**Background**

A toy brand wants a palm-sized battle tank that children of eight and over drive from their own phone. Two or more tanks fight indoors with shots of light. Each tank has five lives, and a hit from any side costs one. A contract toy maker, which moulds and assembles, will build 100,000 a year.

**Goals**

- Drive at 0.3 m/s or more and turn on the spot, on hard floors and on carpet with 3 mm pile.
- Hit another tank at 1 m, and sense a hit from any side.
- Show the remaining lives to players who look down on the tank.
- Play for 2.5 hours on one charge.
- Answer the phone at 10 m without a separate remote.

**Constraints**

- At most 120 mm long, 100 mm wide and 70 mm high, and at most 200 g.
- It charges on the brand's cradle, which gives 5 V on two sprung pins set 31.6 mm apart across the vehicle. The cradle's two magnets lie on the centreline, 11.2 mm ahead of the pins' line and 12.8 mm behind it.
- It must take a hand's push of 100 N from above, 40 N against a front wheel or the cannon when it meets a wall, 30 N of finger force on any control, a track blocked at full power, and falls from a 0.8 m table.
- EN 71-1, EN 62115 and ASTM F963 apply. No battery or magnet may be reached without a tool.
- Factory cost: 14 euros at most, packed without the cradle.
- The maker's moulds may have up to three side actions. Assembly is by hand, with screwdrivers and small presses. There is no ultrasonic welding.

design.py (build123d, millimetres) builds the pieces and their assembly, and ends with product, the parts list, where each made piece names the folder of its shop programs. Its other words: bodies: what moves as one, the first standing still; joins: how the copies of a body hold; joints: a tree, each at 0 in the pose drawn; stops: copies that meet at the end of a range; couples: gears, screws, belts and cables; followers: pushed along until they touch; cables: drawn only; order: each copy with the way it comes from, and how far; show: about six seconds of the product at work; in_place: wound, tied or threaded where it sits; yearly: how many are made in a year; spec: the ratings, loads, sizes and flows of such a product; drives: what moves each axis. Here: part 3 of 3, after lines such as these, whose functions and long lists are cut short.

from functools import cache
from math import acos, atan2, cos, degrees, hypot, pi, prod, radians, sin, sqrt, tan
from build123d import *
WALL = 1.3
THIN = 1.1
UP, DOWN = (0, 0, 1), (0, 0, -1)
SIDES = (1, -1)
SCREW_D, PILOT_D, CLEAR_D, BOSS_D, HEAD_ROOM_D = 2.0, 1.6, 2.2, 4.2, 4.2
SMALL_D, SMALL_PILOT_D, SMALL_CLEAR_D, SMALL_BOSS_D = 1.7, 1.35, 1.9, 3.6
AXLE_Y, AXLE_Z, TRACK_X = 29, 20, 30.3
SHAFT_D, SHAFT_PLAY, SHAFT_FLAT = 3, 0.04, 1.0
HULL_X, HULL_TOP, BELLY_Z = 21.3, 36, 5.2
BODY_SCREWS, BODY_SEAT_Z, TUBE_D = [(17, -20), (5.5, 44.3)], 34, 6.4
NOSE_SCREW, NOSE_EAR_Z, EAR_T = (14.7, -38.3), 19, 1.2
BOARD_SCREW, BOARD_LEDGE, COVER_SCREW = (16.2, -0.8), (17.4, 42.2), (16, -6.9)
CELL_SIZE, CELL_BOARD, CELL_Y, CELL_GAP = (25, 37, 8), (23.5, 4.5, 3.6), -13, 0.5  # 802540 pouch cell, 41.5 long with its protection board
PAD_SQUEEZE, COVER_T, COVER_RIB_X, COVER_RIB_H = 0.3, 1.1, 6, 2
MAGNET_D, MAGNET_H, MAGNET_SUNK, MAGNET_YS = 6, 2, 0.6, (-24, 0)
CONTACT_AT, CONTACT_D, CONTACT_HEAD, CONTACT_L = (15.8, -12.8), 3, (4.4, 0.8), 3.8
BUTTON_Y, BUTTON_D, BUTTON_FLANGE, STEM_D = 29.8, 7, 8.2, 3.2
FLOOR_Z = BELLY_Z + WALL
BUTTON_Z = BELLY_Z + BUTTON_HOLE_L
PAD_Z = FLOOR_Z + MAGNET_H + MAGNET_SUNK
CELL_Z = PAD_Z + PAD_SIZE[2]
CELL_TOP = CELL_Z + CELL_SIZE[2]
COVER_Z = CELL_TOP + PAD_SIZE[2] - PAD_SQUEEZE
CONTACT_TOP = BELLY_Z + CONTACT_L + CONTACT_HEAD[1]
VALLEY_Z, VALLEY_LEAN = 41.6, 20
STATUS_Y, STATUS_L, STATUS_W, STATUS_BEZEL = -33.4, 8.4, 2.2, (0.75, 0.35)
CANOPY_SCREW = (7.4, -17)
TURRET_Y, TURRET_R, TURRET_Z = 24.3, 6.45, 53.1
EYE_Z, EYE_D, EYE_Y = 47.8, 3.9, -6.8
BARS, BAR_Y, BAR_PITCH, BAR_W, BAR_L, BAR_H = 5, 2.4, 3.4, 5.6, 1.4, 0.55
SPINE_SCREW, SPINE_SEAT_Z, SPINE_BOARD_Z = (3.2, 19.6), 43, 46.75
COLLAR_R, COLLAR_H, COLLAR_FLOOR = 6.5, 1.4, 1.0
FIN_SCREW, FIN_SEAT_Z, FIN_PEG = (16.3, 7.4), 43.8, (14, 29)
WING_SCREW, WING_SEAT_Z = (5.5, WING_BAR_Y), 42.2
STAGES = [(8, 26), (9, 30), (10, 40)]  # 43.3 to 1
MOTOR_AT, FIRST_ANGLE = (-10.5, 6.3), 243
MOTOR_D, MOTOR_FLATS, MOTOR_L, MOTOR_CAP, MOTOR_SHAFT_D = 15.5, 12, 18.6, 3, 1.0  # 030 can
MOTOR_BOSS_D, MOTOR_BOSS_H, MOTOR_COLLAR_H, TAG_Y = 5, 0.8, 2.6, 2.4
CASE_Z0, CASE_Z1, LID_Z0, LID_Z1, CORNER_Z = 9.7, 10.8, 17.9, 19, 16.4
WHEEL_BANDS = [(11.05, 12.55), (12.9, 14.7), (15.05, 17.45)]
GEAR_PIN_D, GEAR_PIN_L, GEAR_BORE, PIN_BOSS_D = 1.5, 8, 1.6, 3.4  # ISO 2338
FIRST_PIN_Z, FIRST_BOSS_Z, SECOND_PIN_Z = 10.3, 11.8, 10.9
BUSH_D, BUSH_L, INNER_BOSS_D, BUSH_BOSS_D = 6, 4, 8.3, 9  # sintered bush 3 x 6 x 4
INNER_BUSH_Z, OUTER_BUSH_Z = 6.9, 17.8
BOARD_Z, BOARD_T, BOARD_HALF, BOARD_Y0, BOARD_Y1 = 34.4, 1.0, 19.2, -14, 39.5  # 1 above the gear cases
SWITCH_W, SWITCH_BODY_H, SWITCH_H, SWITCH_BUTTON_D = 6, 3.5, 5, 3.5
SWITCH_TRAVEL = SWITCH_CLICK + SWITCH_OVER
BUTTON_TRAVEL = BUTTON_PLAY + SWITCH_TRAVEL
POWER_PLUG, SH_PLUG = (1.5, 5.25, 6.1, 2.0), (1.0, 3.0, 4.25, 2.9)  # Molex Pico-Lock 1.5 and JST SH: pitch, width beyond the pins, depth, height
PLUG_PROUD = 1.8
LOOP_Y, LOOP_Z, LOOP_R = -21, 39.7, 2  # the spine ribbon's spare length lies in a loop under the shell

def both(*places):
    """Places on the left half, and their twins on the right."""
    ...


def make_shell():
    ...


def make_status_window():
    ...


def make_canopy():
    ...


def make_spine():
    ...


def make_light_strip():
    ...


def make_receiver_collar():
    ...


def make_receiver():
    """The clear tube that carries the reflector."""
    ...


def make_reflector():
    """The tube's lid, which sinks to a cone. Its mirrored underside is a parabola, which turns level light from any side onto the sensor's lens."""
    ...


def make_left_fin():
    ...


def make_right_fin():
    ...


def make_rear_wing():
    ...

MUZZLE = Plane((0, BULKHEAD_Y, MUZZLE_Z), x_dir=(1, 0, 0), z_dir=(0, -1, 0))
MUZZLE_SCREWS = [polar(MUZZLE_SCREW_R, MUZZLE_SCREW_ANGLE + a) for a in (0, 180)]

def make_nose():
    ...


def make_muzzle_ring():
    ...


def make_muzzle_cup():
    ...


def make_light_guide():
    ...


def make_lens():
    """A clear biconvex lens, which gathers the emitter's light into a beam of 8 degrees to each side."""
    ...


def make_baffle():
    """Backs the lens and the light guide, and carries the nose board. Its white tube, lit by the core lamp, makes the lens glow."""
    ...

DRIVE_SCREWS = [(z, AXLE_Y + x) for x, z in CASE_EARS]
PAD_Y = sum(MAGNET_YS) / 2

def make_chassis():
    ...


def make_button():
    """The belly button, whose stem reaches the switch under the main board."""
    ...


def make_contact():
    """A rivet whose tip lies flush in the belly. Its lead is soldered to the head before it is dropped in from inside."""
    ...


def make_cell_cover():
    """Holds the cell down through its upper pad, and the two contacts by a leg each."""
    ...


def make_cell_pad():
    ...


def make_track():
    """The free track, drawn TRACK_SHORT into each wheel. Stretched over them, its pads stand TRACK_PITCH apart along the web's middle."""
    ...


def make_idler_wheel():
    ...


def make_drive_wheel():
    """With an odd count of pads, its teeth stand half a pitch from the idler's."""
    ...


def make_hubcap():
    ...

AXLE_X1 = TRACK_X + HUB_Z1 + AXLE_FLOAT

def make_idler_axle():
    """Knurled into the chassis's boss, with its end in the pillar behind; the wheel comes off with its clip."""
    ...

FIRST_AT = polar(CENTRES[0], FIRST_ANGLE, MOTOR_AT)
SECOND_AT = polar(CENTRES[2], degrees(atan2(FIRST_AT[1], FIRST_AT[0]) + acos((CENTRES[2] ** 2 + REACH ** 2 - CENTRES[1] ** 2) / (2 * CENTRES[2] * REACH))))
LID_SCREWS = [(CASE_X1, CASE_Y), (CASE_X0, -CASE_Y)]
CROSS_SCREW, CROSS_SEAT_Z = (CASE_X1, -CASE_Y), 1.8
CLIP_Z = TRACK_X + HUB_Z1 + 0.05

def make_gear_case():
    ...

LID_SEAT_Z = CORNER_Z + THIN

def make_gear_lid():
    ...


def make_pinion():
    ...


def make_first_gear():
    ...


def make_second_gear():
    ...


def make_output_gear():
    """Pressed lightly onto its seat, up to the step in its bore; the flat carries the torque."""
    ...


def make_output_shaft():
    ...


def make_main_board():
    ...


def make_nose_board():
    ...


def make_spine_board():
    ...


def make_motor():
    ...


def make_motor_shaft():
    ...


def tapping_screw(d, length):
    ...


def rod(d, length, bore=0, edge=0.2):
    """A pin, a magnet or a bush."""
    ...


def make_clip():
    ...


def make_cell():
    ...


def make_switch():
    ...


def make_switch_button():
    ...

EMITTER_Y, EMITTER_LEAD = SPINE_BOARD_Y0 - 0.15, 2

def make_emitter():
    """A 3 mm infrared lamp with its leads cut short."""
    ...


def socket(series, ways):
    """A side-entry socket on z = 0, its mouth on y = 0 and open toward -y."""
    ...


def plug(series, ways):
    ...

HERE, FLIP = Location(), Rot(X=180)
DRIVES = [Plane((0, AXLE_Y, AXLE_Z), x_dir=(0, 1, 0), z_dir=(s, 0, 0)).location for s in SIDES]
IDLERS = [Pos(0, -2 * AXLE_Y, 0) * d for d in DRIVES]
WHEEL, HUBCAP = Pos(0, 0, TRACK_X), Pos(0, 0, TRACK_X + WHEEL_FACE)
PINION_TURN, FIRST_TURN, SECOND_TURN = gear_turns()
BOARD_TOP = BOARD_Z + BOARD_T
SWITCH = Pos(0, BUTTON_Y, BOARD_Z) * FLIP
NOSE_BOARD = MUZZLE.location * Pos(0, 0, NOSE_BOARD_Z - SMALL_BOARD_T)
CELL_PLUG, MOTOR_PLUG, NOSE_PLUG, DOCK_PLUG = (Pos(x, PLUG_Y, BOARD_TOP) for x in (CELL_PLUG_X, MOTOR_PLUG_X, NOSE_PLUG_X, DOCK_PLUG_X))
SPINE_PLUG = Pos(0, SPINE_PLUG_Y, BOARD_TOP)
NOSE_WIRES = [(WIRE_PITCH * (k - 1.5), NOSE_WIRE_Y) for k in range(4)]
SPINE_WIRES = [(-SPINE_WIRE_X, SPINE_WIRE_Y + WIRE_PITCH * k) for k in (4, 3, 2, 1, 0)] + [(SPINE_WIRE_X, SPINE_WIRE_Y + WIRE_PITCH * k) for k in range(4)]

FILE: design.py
if __name__ == "__main__":
    track, drive_wheel, idler_wheel, hubcap, idler_axle = make_track(), make_drive_wheel(), make_idler_wheel(), make_hubcap(), make_idler_axle()
    gear_case, gear_lid, motor, motor_shaft, output_shaft = make_gear_case(), make_gear_lid(), make_motor(), make_motor_shaft(), make_output_shaft()
    pinion, first_gear, second_gear, output_gear = make_pinion(), make_first_gear(), make_second_gear(), make_output_gear()
    gear_pin, bush, magnet, clip, contact = rod(GEAR_PIN_D, GEAR_PIN_L, edge=0.15), rod(BUSH_D, BUSH_L, SHAFT_D), rod(MAGNET_D, MAGNET_H), make_clip(), make_contact()
    screw, small_screw, muzzle_screw, spine_screw = tapping_screw(SCREW_D, 6), tapping_screw(SMALL_D, 5), tapping_screw(SMALL_D, 6), tapping_screw(SMALL_D, 8)
    cell_pad = make_cell_pad()
    assembly = Compound(children=[
        HERE * make_chassis(),  # Chassis-1
        HERE * make_shell(),  # Shell-1
        HERE * make_nose(),  # Nose-1
        HERE * make_canopy(),  # Canopy-1
        HERE * make_spine(),  # Spine-1
        HERE * make_light_strip(),  # Light strip-1
        HERE * make_left_fin(),  # Left fin-1
        HERE * make_right_fin(),  # Right fin-1
        HERE * make_rear_wing(),  # Rear wing-1
        Pos(0, STATUS_Y, VALLEY_Z - WALL) * make_status_window(),  # Status window-1
        Pos(0, TURRET_Y, TURRET_Z) * make_receiver_collar(),  # Receiver collar-1
        Pos(0, TURRET_Y, TURRET_Z + COLLAR_FLOOR) * make_receiver(),  # Receiver-1
        Pos(0, TURRET_Y, TURRET_Z + COLLAR_FLOOR) * make_reflector(),  # Reflector-1
        MUZZLE.location * make_muzzle_ring(),  # Muzzle ring-1
        MUZZLE.location * make_muzzle_cup(),  # Muzzle cup-1
        MUZZLE.location * make_light_guide(),  # Light guide-1
        MUZZLE.location * make_lens(),  # Lens-1
        MUZZLE.location * make_baffle(),  # Baffle-1
        *[d * Pos(-AXLE_Y, 0, TRACK_X) * track for d in DRIVES],  # Track
        *[d * WHEEL * drive_wheel for d in DRIVES],  # Drive wheel
        *[d * WHEEL * idler_wheel for d in IDLERS],  # Idler wheel
        *[d * HUBCAP * hubcap for d in DRIVES + IDLERS],  # Hubcap
        *[d * idler_axle for d in IDLERS],  # Idler axle
        *[d * gear_case for d in DRIVES],  # Gear case
        *[d * gear_lid for d in DRIVES],  # Gear lid
        *[d * Pos(*MOTOR_AT, CASE_Z0) * motor for d in DRIVES],  # Motor
        *[d * Pos(*MOTOR_AT, CASE_Z0) * Rot(Z=PINION_TURN) * motor_shaft for d in DRIVES],  # Motor shaft
        *[d * Pos(*MOTOR_AT) * Rot(Z=PINION_TURN) * pinion for d in DRIVES],  # Pinion
        *[d * Pos(*FIRST_AT) * Rot(Z=FIRST_TURN) * first_gear for d in DRIVES],  # First gear
        *[d * Pos(*SECOND_AT) * Rot(Z=SECOND_TURN) * second_gear for d in DRIVES],  # Second gear
        *[d * output_gear for d in DRIVES],  # Output gear
        *[d * output_shaft for d in DRIVES],  # Output shaft
        *[d * Pos(*at, z) * gear_pin for d in DRIVES for at, z in ((FIRST_AT, FIRST_PIN_Z), (SECOND_AT, SECOND_PIN_Z))],  # Gear pin
        *[d * Pos(0, 0, z) * bush for d in DRIVES for z in (INNER_BUSH_Z, OUTER_BUSH_Z)],  # Bush
        *[d * Pos(0, 0, z) * Rot(Z=90) * clip for axles, z in ((DRIVES, CLIP_Z), (IDLERS, AXLE_X1)) for d in axles],  # Wheel clip
        Pos(0, BUTTON_Y, BUTTON_Z) * make_button(),  # Button-1
        *[Pos(x, y, BELLY_Z + CONTACT_L) * contact for x, y in both(CONTACT_AT)],  # Contact
        *[Pos(0, y, FLOOR_Z) * magnet for y in MAGNET_YS],  # Magnet
        *[Pos(0, PAD_Y, z) * cell_pad for z in (PAD_Z, CELL_TOP)],  # Cell pad
        HERE * make_cell_cover(),  # Cell cover-1
        Pos(0, CELL_Y, CELL_Z) * make_cell(),  # Cell-1
        Pos(0, 0, BOARD_Z) * make_main_board(),  # Main board-1
        NOSE_BOARD * make_nose_board(),  # Nose board-1
        Pos(0, 0, SPINE_BOARD_Z) * make_spine_board(),  # Spine board-1
        Pos(0, EMITTER_Y, EYE_Z) * Rot(X=90) * make_emitter(),  # Emitter-1
        SWITCH * make_switch(),  # Switch-1
        SWITCH * make_switch_button(),  # Switch button-1
        CELL_PLUG * socket(POWER_PLUG, 3),  # Cell socket-1
        CELL_PLUG * plug(POWER_PLUG, 3),  # Cell plug-1
        MOTOR_PLUG * socket(POWER_PLUG, 4),  # Motor socket-1
        MOTOR_PLUG * plug(POWER_PLUG, 4),  # Motor plug-1
        DOCK_PLUG * socket(SH_PLUG, 2),  # Dock socket-1
        DOCK_PLUG * plug(SH_PLUG, 2),  # Dock plug-1
        NOSE_PLUG * socket(SH_PLUG, 4),  # Nose socket-1
        NOSE_PLUG * plug(SH_PLUG, 4),  # Nose plug-1
        SPINE_PLUG * socket(SH_PLUG, 9),  # Spine socket-1
        SPINE_PLUG * plug(SH_PLUG, 9),  # Spine plug-1
        *[Pos(x, y, BODY_SEAT_Z - WALL) * FLIP * screw for x, y in both(*BODY_SCREWS)],  # Body screw
        *[Pos(x, y, NOSE_EAR_Z + EAR_T) * screw for x, y in both(NOSE_SCREW)],  # Nose screw
        *[Pos(x, y, AXLE_Z + EAR_T / 2) * screw for x, y in both(*DRIVE_SCREWS)],  # Drive screw
        *[Pos(x, y, COVER_Z + COVER_T) * screw for x, y in both(COVER_SCREW)],  # Cover screw
        *[Pos(x, y, BOARD_TOP) * screw for x, y in both(BOARD_SCREW)],  # Board screw
        *[d * Pos(*CROSS_SCREW, CROSS_SEAT_Z) * screw for d in DRIVES],  # Case screw
        *[d * Pos(*at, LID_SEAT_Z) * small_screw for d in DRIVES for at in LID_SCREWS],  # Lid screw
        *[Pos(x, y, VALLEY_Z - WALL) * FLIP * small_screw for x, y in both(CANOPY_SCREW)],  # Canopy screw
        *[Pos(x, y, FIN_SEAT_Z - THIN) * FLIP * small_screw for x, y in both(FIN_SCREW)],  # Fin screw
        *[Pos(x, y, WING_SEAT_Z - THIN) * FLIP * small_screw for x, y in both(WING_SCREW)],  # Wing screw
        *[Pos(x, y, SPINE_SEAT_Z) * FLIP * spine_screw for x, y in both(SPINE_SCREW)],  # Spine screw
        *[NOSE_BOARD * Pos(*at) * FLIP * muzzle_screw for at in MUZZLE_SCREWS],  # Muzzle screw
    ])


# ---------------------------------------------------------------- product

def spot(place, x=0, y=0, z=0):
    return [round(v, 3) for v in (place * Pos(x, y, z)).position]


def made(name, material, finish):
    return {name: {"folder": name.lower().replace(" ", "_"), "material": material, "finish": finish}}


def copies(name, *numbers):
    return [f"{name}-{n}" for n in numbers]


def put(names, way, travel=20):
    return {"put": [names] if isinstance(names, str) else names, "from": list(way), "travel": travel}


BLUE, BLACK, GREY, ACETAL = "#1f52dc paint", "black plastic", "#6b6b6b plastic", "acetal (POM)"
MOTOR = "brushed DC motor 030, 3 V, 10000 rpm, 0.26 A rated, 1.1 A stalled, with a flat on a 1.0 shaft and 100 nF across its tags"
TACT = "soft tactile switch 6 x 6 x 5 with a silicone plunger, surface mount, 3.5 N, 1.0 mm to the contact and 0.4 of overtravel"
HANDS = [("left", 1, 1), ("right", 2, -1)]  # name, number of its copies, side
FORE, AFT = (0, -1, 0), (0, 1, 0)
FREE_RPM, RATIO = 10000, prod(large / small for small, large in STAGES)
RATED_TORQUE, PEAK_TORQUE = 0.011, 0.045  # N m at a drive wheel, running and blocked
RED, DARK = "red plastic", "black plastic"
PLUGS = ("Cell", "Motor", "Dock", "Nose", "Spine")  # no two are alike


def way(place, series, ways, k):
    """Where wire k leaves a plug."""
    return spot(place, series[0] * (k - (ways - 1) / 2), -PLUG_PROUD, 0.4 + 0.29 * series[3])


def wire(d, finish, *stations):
    return {"d": d, "finish": finish, "through": [["hull", [round(v, 2) for v in at], list(heading)] for at, heading in stations]}


def drop(start, reach, *onward):
    """A wire leaves its plug toward the nose and turns down past the main board's edge."""
    x, y, z = start
    return [(start, FORE), ((x, y - reach, z - reach), DOWN), *onward]


def harness():
    wires, over_cover = [], COVER_Z + COVER_T + COVER_RIB_H + 1
    leads_y, leads_z = CELL_Y - CELL_SIZE[1] / 2 - CELL_BOARD[1] + 1.6, CELL_Z + (CELL_SIZE[2] + CELL_BOARD[2]) / 2
    for k, colour in enumerate((RED, DARK, "white plastic")):  # plus, minus and thermistor, 24 AWG; they turn inward before the body screw's tube
        x, y, z = start = way(CELL_PLUG, POWER_PLUG, 3, k)
        wires.append(wire(1.1, colour, (start, FORE), ((x + 2.5, y - 5, z - 2.5), (0.6, -0.6, -0.6)), ((x + 7, y - 12, over_cover + 4), (0.3, -0.7, -0.5)),
                          ((x + 10, leads_y, over_cover - 3), DOWN), ((x + 10, leads_y, leads_z), DOWN)))
    for k, colour in enumerate((RED, DARK)):
        s = SIDES[k]
        # the left motor lies above the right one, and each has its tags on the far side; 26 AWG
        tags = [spot(d, MOTOR_AT[0] - MOTOR_D / 2 - 1.5, MOTOR_AT[1] + s * TAG_Y, CASE_Z0 - MOTOR_L + MOTOR_CAP / 2) for d in DRIVES]
        x, y, z = start = way(MOTOR_PLUG, POWER_PLUG, 4, k)
        wires.append(wire(0.9, colour, *drop(start, 3.2, ((x - 1, y + 3, tags[0][2]), AFT), (tags[0], AFT))))
        x, y, z = start = way(MOTOR_PLUG, POWER_PLUG, 4, 3 - k)
        tx, ty, tz = tags[1]
        lane = tx - 3.5 - 0.6 * s
        wires.append(wire(0.9, colour, *drop(start, 3.2, ((x, y + 5, over_cover + 1), AFT), ((lane, ty - 5, over_cover + 1), AFT), ((lane, ty - 0.5, over_cover - 3.5), DOWN),
                                             ((lane, ty - 0.5, tz + 3), DOWN), (tags[1], (1, 0, -0.3)))))
        x, y, z = start = way(DOCK_PLUG, SH_PLUG, 2, 1 - k)
        contact = (s * CONTACT_AT[0], CONTACT_AT[1] - 1.1, CONTACT_TOP)  # on the head, before the cover's leg
        across = [((x - 9, y - 5, over_cover), (-1, 0, 0)), ((5 - x, contact[1], over_cover), (-1, 0, 0))] if s < 0 else []
        wires.append(wire(0.7, colour, (start, FORE), ((x - 4, y - 2, z - 3), (-0.5, 0, -1)), *across, ((*contact[:2], COVER_Z), DOWN), (contact, DOWN)))
    for k, (at, colour) in enumerate(zip(NOSE_WIRES, (RED, "white plastic", "yellow plastic", "blue plastic"))):
        x, y, z = start = way(NOSE_PLUG, SH_PLUG, 4, k)
        wires.append(wire(0.6, colour, (start, FORE), ((x, y - 7, z - 4), FORE), ((at[0] + 1, y - 15, z - 3), FORE), (spot(NOSE_BOARD, *at), FORE)))
    # nine wires bonded side by side, which fold as one ribbon between the shell's guides
    for k, (at, colour) in enumerate(zip(SPINE_WIRES, (RED, DARK, "white plastic", "yellow plastic", *["green plastic"] * BARS))):
        x, y, z = start = way(SPINE_PLUG, SH_PLUG, 9, k)
        over_plugs = BOARD_TOP + SH_PLUG[3] + 0.45  # 85 mm in all: the shell lifts far enough for a finger to pull the plug
        wires.append(wire(0.6, colour, (start, FORE), ((x, BOARD_SCREW[1], over_plugs), FORE), ((x, BOARD_Y0, over_plugs), FORE), ((x, LOOP_Y, LOOP_Z - 2 * LOOP_R), FORE),
                          ((x, LOOP_Y - LOOP_R, LOOP_Z - LOOP_R), UP), ((x, LOOP_Y, LOOP_Z), AFT), ((x, at[1] - LOOP_R, LOOP_Z), AFT), ((x, at[1], LOOP_Z + LOOP_R), UP), ((*at, SPINE_BOARD_Z), UP)))
    return wires


product = {
    "name": "App-controlled battle toy tank",
    "yearly": 100000,
    "pieces": {
        **made("Chassis", "ABS", BLACK), **made("Shell", "ABS", BLUE), **made("Nose", "ABS", BLUE), **made("Canopy", "ABS", BLACK), **made("Spine", "ABS", BLUE),
        **made("Light strip", "PC", "#7d8088 plastic"), **made("Status window", "PC", "#5c5e63 plastic"),
        **made("Left fin", "TPU", GREY), **made("Right fin", "TPU", GREY), **made("Rear wing", "TPU", GREY),  # Shore D 55: their thin tips bend aside in a fall
        **made("Receiver collar", "ABS", BLACK), **made("Receiver", "PC", "clear"), **made("Reflector", "ABS", "chrome"),
        **made("Muzzle ring", "ABS", BLUE), **made("Muzzle cup", "ABS", "#2c2c2e plastic"), **made("Light guide", "PC", "clear"), **made("Lens", "acrylic", "clear"), **made("Baffle", "ABS", "white plastic"),
        **made("Track", "rubber", "black rubber"), **made("Drive wheel", "ABS", BLACK), **made("Idler wheel", "PA6", BLACK), **made("Hubcap", "ABS", BLUE),
        **made("Idler axle", "cold-heading steel C10C", "nickel steel"), **made("Output shaft", "cold-heading steel 34Cr4, hardened and tempered", "nickel steel"),  # to yield at 600 MPa or more
        **made("Gear case", "ABS", "#d8d6cc plastic"), **made("Gear lid", "ABS", BLACK),
        **made("Pinion", ACETAL, "white plastic"), **made("First gear", ACETAL, "white plastic"), **made("Second gear", ACETAL, "white plastic"), **made("Output gear", ACETAL, "white plastic"),
        **made("Button", "ABS", GREY), **made("Contact", "brass C260", "gold"), **made("Cell pad", "foam", "dark grey foam"), **made("Cell cover", "ABS", BLACK),
        **made("Main board", "FR4", "green"), **made("Nose board", "FR4", "white"), **made("Spine board", "FR4", "green"),
        "Motor": {"bought": MOTOR, "material": "steel", "finish": "zinc steel", "grams": 10.9},
        "Motor shaft": {"bought": MOTOR, "material": "steel", "finish": "steel", "grams": 0.13},
        "Gear pin": {"bought": "ISO2338 1.5x8"},
        "Bush": {"bought": "sintered bronze bush 3 x 6 x 4", "material": "sintered bronze SINT-A50, oil-soaked", "finish": "bronze, brass-coloured", "grams": 0.56},
        "Wheel clip": {"bought": "DIN6799 2.3"},
        "Magnet": {"bought": "MAGNET 6x2"},
        "Cell": {"bought": "lithium polymer pouch cell 802540, 3.7 V, 800 mAh, 5 C (4 A), with protection board that trips at 5 A, 10k thermistor and three leads", "material": "lithium polymer", "finish": "aluminium", "grams": 16},
        "Emitter": {"bought": "infrared LED 3 mm, 940 nm, 100 mA", "material": "epoxy", "finish": "#22242c plastic", "grams": 0.1},
        "Switch": {"bought": TACT, "material": "pa6", "finish": BLACK, "grams": 0.25},
        "Switch button": {"bought": TACT, "material": "pom", "finish": "grey plastic", "grams": 0.03},
        **{f"{use} {half}": {"bought": f"{series} connector, {ways} ways, {amps} A, side entry", "material": "pa6", "finish": "ivory plastic", "grams": grams} for half in ("socket", "plug")
           for use, series, ways, amps, grams in zip(PLUGS, ["Molex Pico-Lock 1.5"] * 2 + ["JST SH"] * 3, (3, 4, 2, 4, 9), (3, 3, 1, 1, 1), (0.1, 0.12, 0.05, 0.08, 0.14))},
        **{f"{use} screw": {"bought": "TAPPING 2x6"} for use in ("Body", "Nose", "Drive", "Board", "Case", "Cover")},
        **{f"{use} screw": {"bought": "TAPPING 1.7x5"} for use in ("Lid", "Canopy", "Fin", "Wing")},
        "Muzzle screw": {"bought": "TAPPING 1.7x6"},
        "Spine screw": {"bought": "TAPPING 1.7x8"},
    },
    "bodies": {
        "hull": ["Chassis-1"],
        **{f"{hand} {body}": names for hand, n, s in HANDS for body, names in (
            ("drive", [f"Output shaft-{n}", f"Output gear-{n}", f"Drive wheel-{n}", f"Wheel clip-{n}", f"Hubcap-{n}"]),
            ("idler", [f"Idler wheel-{n}", f"Hubcap-{n + 2}"]),
            ("second gear", [f"Second gear-{n}"]), ("first gear", [f"First gear-{n}"]), ("rotor", [f"Motor shaft-{n}", f"Pinion-{n}"]))},
        "button": ["Button-1"],
        "switch": ["Switch button-1"],
    },

    "joins": [
        *[join for hand, n, s in HANDS for join in (
            [f"Pinion-{n}", f"Motor shaft-{n}", "press"], [f"Output gear-{n}", f"Output shaft-{n}", "press"],
            [f"Gear pin-{2 * n - 1}", f"Gear case-{n}", "press"], [f"Gear pin-{2 * n}", f"Gear case-{n}", "press"],
            [f"Bush-{2 * n - 1}", f"Gear case-{n}", "press"], [f"Bush-{2 * n}", f"Gear lid-{n}", "press"],
            [f"Wheel clip-{n}", f"Output shaft-{n}", "snap"], [f"Wheel clip-{n + 2}", f"Idler axle-{n}", "snap"],
            [f"Hubcap-{n}", f"Drive wheel-{n}", "snap"], [f"Hubcap-{n + 2}", f"Idler wheel-{n}", "snap"],
            [f"Idler axle-{n}", "Chassis-1", "press"], [f"Magnet-{n}", "Chassis-1", "glue"])],
        ["Cell pad-1", "Chassis-1", "glue"], ["Cell-1", "Cell pad-1", "glue"], ["Cell pad-2", "Cell-1", "glue"],  # the pads are foam tape; the cover squeezes them and leaves the cell room to swell
        ["Status window-1", "Shell-1", "glue"], ["Receiver collar-1", "Spine-1", "glue"], ["Receiver-1", "Receiver collar-1", "glue"], ["Receiver-1", "Spine-1", "glue"],
        ["Reflector-1", "Receiver-1", "glue"],
        ["Emitter-1", "Spine board-1", "solder"],
        *[[part, "Main board-1", "solder"] for part in ("Switch-1", *(f"{use} socket-1" for use in PLUGS))],
    ],
    "joints": [
        *[{"name": f"{hand} {body}", "type": "hinge", "on": "hull", "moves": f"{hand} {body}", "at": spot(DRIVES[n - 1], *at, z), "axis": [1, 0, 0]}
          for hand, n, s in HANDS for body, at, z in (("drive", (0, 0), OUTER_BUSH_Z), ("idler", (-2 * AXLE_Y, 0), TRACK_X), ("second gear", SECOND_AT, CORNER_Z), ("first gear", FIRST_AT, WHEEL_BANDS[1][0]), ("rotor", MOTOR_AT, CASE_Z0))],
        {"name": "button", "type": "slide", "on": "hull", "moves": "button", "at": [0, BUTTON_Y, BUTTON_Z], "axis": [0, 0, 1], "range": [0, BUTTON_TRAVEL]},
        {"name": "switch", "type": "slide", "on": "hull", "moves": "switch", "at": spot(SWITCH, z=SWITCH_H), "axis": [0, 0, 1], "range": [0, SWITCH_TRAVEL]},
    ],
    "stops": [{"joint": "button", "at": 0, "between": ["Button-1", "Chassis-1"]}, {"joint": "button", "at": BUTTON_TRAVEL, "between": ["Button-1", "Gear case-1"]}],
    "followers": [{"joint": "switch", "between": ["Switch button-1", "Button-1"], "toward": -1}],
    "couples": [couple for hand, n, s in HANDS for couple in (
        {"follows": f"{hand} second gear", "drive": f"{hand} drive", "ratio": -STAGES[2][1] / STAGES[2][0], "between": [f"Second gear-{n}", f"Output gear-{n}"]},
        {"follows": f"{hand} first gear", "drive": f"{hand} second gear", "ratio": -STAGES[1][1] / STAGES[1][0], "between": [f"First gear-{n}", f"Second gear-{n}"]},
        {"follows": f"{hand} rotor", "drive": f"{hand} first gear", "ratio": -STAGES[0][1] / STAGES[0][0], "between": [f"Pinion-{n}", f"First gear-{n}"]},
        {"follows": f"{hand} idler", "drive": f"{hand} drive", "between": [f"Drive wheel-{n}", f"Idler wheel-{n}"], "belt": f"Track-{n}"})],
    "drives": [{"joint": f"{hand} drive", "by": [f"Motor-{n}", f"Motor shaft-{n}"], "rated": RATED_TORQUE, "peak": PEAK_TORQUE, "speed": round(6 * FREE_RPM / RATIO)} for hand, n, s in HANDS],
    # Rails: VBAT from the cell, 3.0 to 4.2 V, 2.3 A at most (2 x 1.0 for the motors, 0.3 for the rest), by the 3 A cell plug and a 2 A resettable fuse; VDOCK from the cradle,
    #   5 V 0.55 A, by the two belly contacts and the dock plug to the TP4056 charger, which reads the cell's thermistor on the cell plug's third wire; +3V0 from the MCP1700
    #   regulator on VBAT, 0.25 A.
    # Left and right motor: the two bridges of a DRV8411 (4 A peak each) on VBAT, by the 3 A motor plug; pulse width holds them to 3 V, or 3.6 V for a sprint. A 0.2 ohm shunt
    #   makes each bridge chop at 1.0 A in starts, rams and reversals. The module reads both shunts and cuts a motor that takes over 0.4 A for a second; a 0.35 A resettable
    #   fuse in each motor's own lead backs this up. Shorting a motor brakes it; there are no encoders.
    # Cannon lamp, flash lamps and status lamp: VBAT and three low-side transistors, by the four wires to the nose board.
    # Hit receiver, spine emitter and five life lamps: +3V0, a transistor, and an input and six outputs of the radio module (one is the receiver's return), by the nine
    #   wires to the spine board.
    # Belly button: the switch under the main board, on an input of the module, which puts the bridges to sleep and lets go of the receiver.
    "cables": harness(),
    "order": [
        # Motors, contacts and the small boards come with their leads soldered on. Greasing the gears is left out
        # each side's gear case, motor and output shaft
        *[step for hand, n, s in HANDS for step in (
            {"group": f"{hand} motor", "steps": [{"put": [f"Motor-{n}", f"Motor shaft-{n}"]}, put(f"Pinion-{n}", (s, 0, 0), 5)]},
            {"group": f"{hand} case", "steps": [{"put": [f"Gear case-{n}"]}, put([f"Bush-{2 * n - 1}", *copies("Gear pin", 2 * n - 1, 2 * n)], (s, 0, 0), 12), put(f"@{hand} motor", (-s, 0, 0), 15)]},
            {"group": f"{hand} output", "steps": [{"put": [f"Output shaft-{n}"]}, put(f"Output gear-{n}", (-s, 0, 0), 14)]},
            {"group": f"{hand} lid", "steps": [{"put": [f"Gear lid-{n}"]}, put(f"Bush-{2 * n}", (-s, 0, 0), 8)]})],
        {"group": "drive unit", "steps": [{"put": ["@left case"]}, put("@right case", (-1, 0, 0), 30), *[step for hand, n, s in HANDS for step in (
            put(f"Case screw-{n}", (s, 0, 0), 25), put(f"First gear-{n}", (s, 0, 0), 10), put(f"Second gear-{n}", (s, 0, 0), 10), put(f"@{hand} output", (s, 0, 0), 14),
            put(f"@{hand} lid", (s, 0, 0), 25), put(copies("Lid screw", 2 * n - 1, 2 * n), (s, 0, 0), 8))]]},
        {"group": "cannon", "steps": [{"put": ["Nose-1"]}, put("Muzzle cup-1", FORE, 10), put("Muzzle ring-1", FORE, 15), put("Lens-1", AFT, 25), put("Light guide-1", AFT, 30),
                                      put("Baffle-1", AFT, 25), put("Nose board-1", AFT, 20), put(copies("Muzzle screw", 1, 2), AFT, 20)]},
        {"group": "controller", "steps": [{"put": ["Main board-1"]}, put(["Switch-1", "Switch button-1"], DOWN, 5),
                                          put([f"{use} socket-1" for use in PLUGS], UP, 5)]},
        {"group": "lamps", "steps": [{"put": ["Spine board-1"]}, put("Emitter-1", UP, 5)]},
        {"group": "spine", "steps": [{"put": ["Spine-1"]}, put("Receiver collar-1", UP, 5), put("Receiver-1", UP, 5), put("Reflector-1", UP, 6), put("Light strip-1", DOWN, 12), put("@lamps", DOWN, 10)]},
        {"group": "upper body", "steps": [{"put": ["Shell-1"]}, put("Status window-1", DOWN, 30), put("Canopy-1", UP, 12), put(copies("Canopy screw", 1, 2), DOWN, 30),
                                          put("@spine", UP, 12), put(copies("Spine screw", 1, 2), DOWN, 35), put("Rear wing-1", UP, 12),
                                          put(["Left fin-1", "Right fin-1"], UP, 14), put([*copies("Fin screw", 1, 2), *copies("Wing screw", 1, 2)], DOWN, 32)]},
        {"put": ["Chassis-1"]},
        put([*copies("Contact", 1, 2), *copies("Magnet", 1, 2), "Button-1"], UP, 35), put("Cell pad-1", UP, 30), put("Cell-1", UP, 30), put("Cell pad-2", UP, 20),
        put("Cell cover-1", UP, 30), put(copies("Cover screw", 1, 2), UP, 25),
        put("@drive unit", UP, 35), put(copies("Drive screw", 1, 2, 3, 4), UP, 25),
        put("@cannon", UP, 25), put(copies("Nose screw", 1, 2), UP, 30),
        put("@controller", UP, 10), put(copies("Board screw", 1, 2), UP, 10),
        put([f"{use} plug-1" for use in PLUGS[:-1]], FORE, 5),  # each hangs on its wires
        # the running gear goes on while there are no fenders over it
        *[step for hand, n, s in HANDS for step in (
            put(f"Idler axle-{n}", (s, 0, 0), 16), put([f"Drive wheel-{n}", f"Idler wheel-{n}"], (s, 0, 0), 20),
            {"put": copies("Wheel clip", n, n + 2), "path": [[0, 0, -4 * s], [6 * s, 0, 0]]},
            {"put": [f"Track-{n}"], "in_place": "wound"},  # a closed loop, stretched over the teeth of the rear wheel and then the front one
            put(copies("Hubcap", n, n + 2), (s, 0, 0), 14))],
        {"put": ["Spine plug-1"], "path": [[0, -3.2, 0], [0, 0, 8]]},  # it hangs on its ribbon from the upper body, which is held above
        put("@upper body", UP, 35), put(copies("Body screw", 1, 2, 3, 4), DOWN, 36),
    ],
    "show": [
        {"move": {"button": BUTTON_TRAVEL}, "seconds": 0.3}, {"move": {"button": 0}, "light": True, "seconds": 0.3},
        {"move": {"left drive": 540, "right drive": 540}, "seconds": 2, "steady": True},
        {"move": {"left drive": 720, "right drive": 360}, "seconds": 1.2},
        {"light": True, "move": {"left drive": 660, "right drive": 300}, "seconds": 0.4},
        {"move": {"left drive": 1080, "right drive": 720}, "seconds": 1.8},
    ],
    "spec": {
        "grams": 140, "volts": 3.7, "watts": 1.2, "run_hours": 2.5,
        "loads": [{"on": "Canopy-1", "newtons": 100}, {"on": "Idler axle-1", "newtons": 40, "way": list(AFT)}, {"on": "Muzzle ring-1", "newtons": 40, "way": list(AFT)},
                  {"joint": "button", "newtons": 30}, {"joint": "left drive", "newton_metres": PEAK_TORQUE}],
    },
}
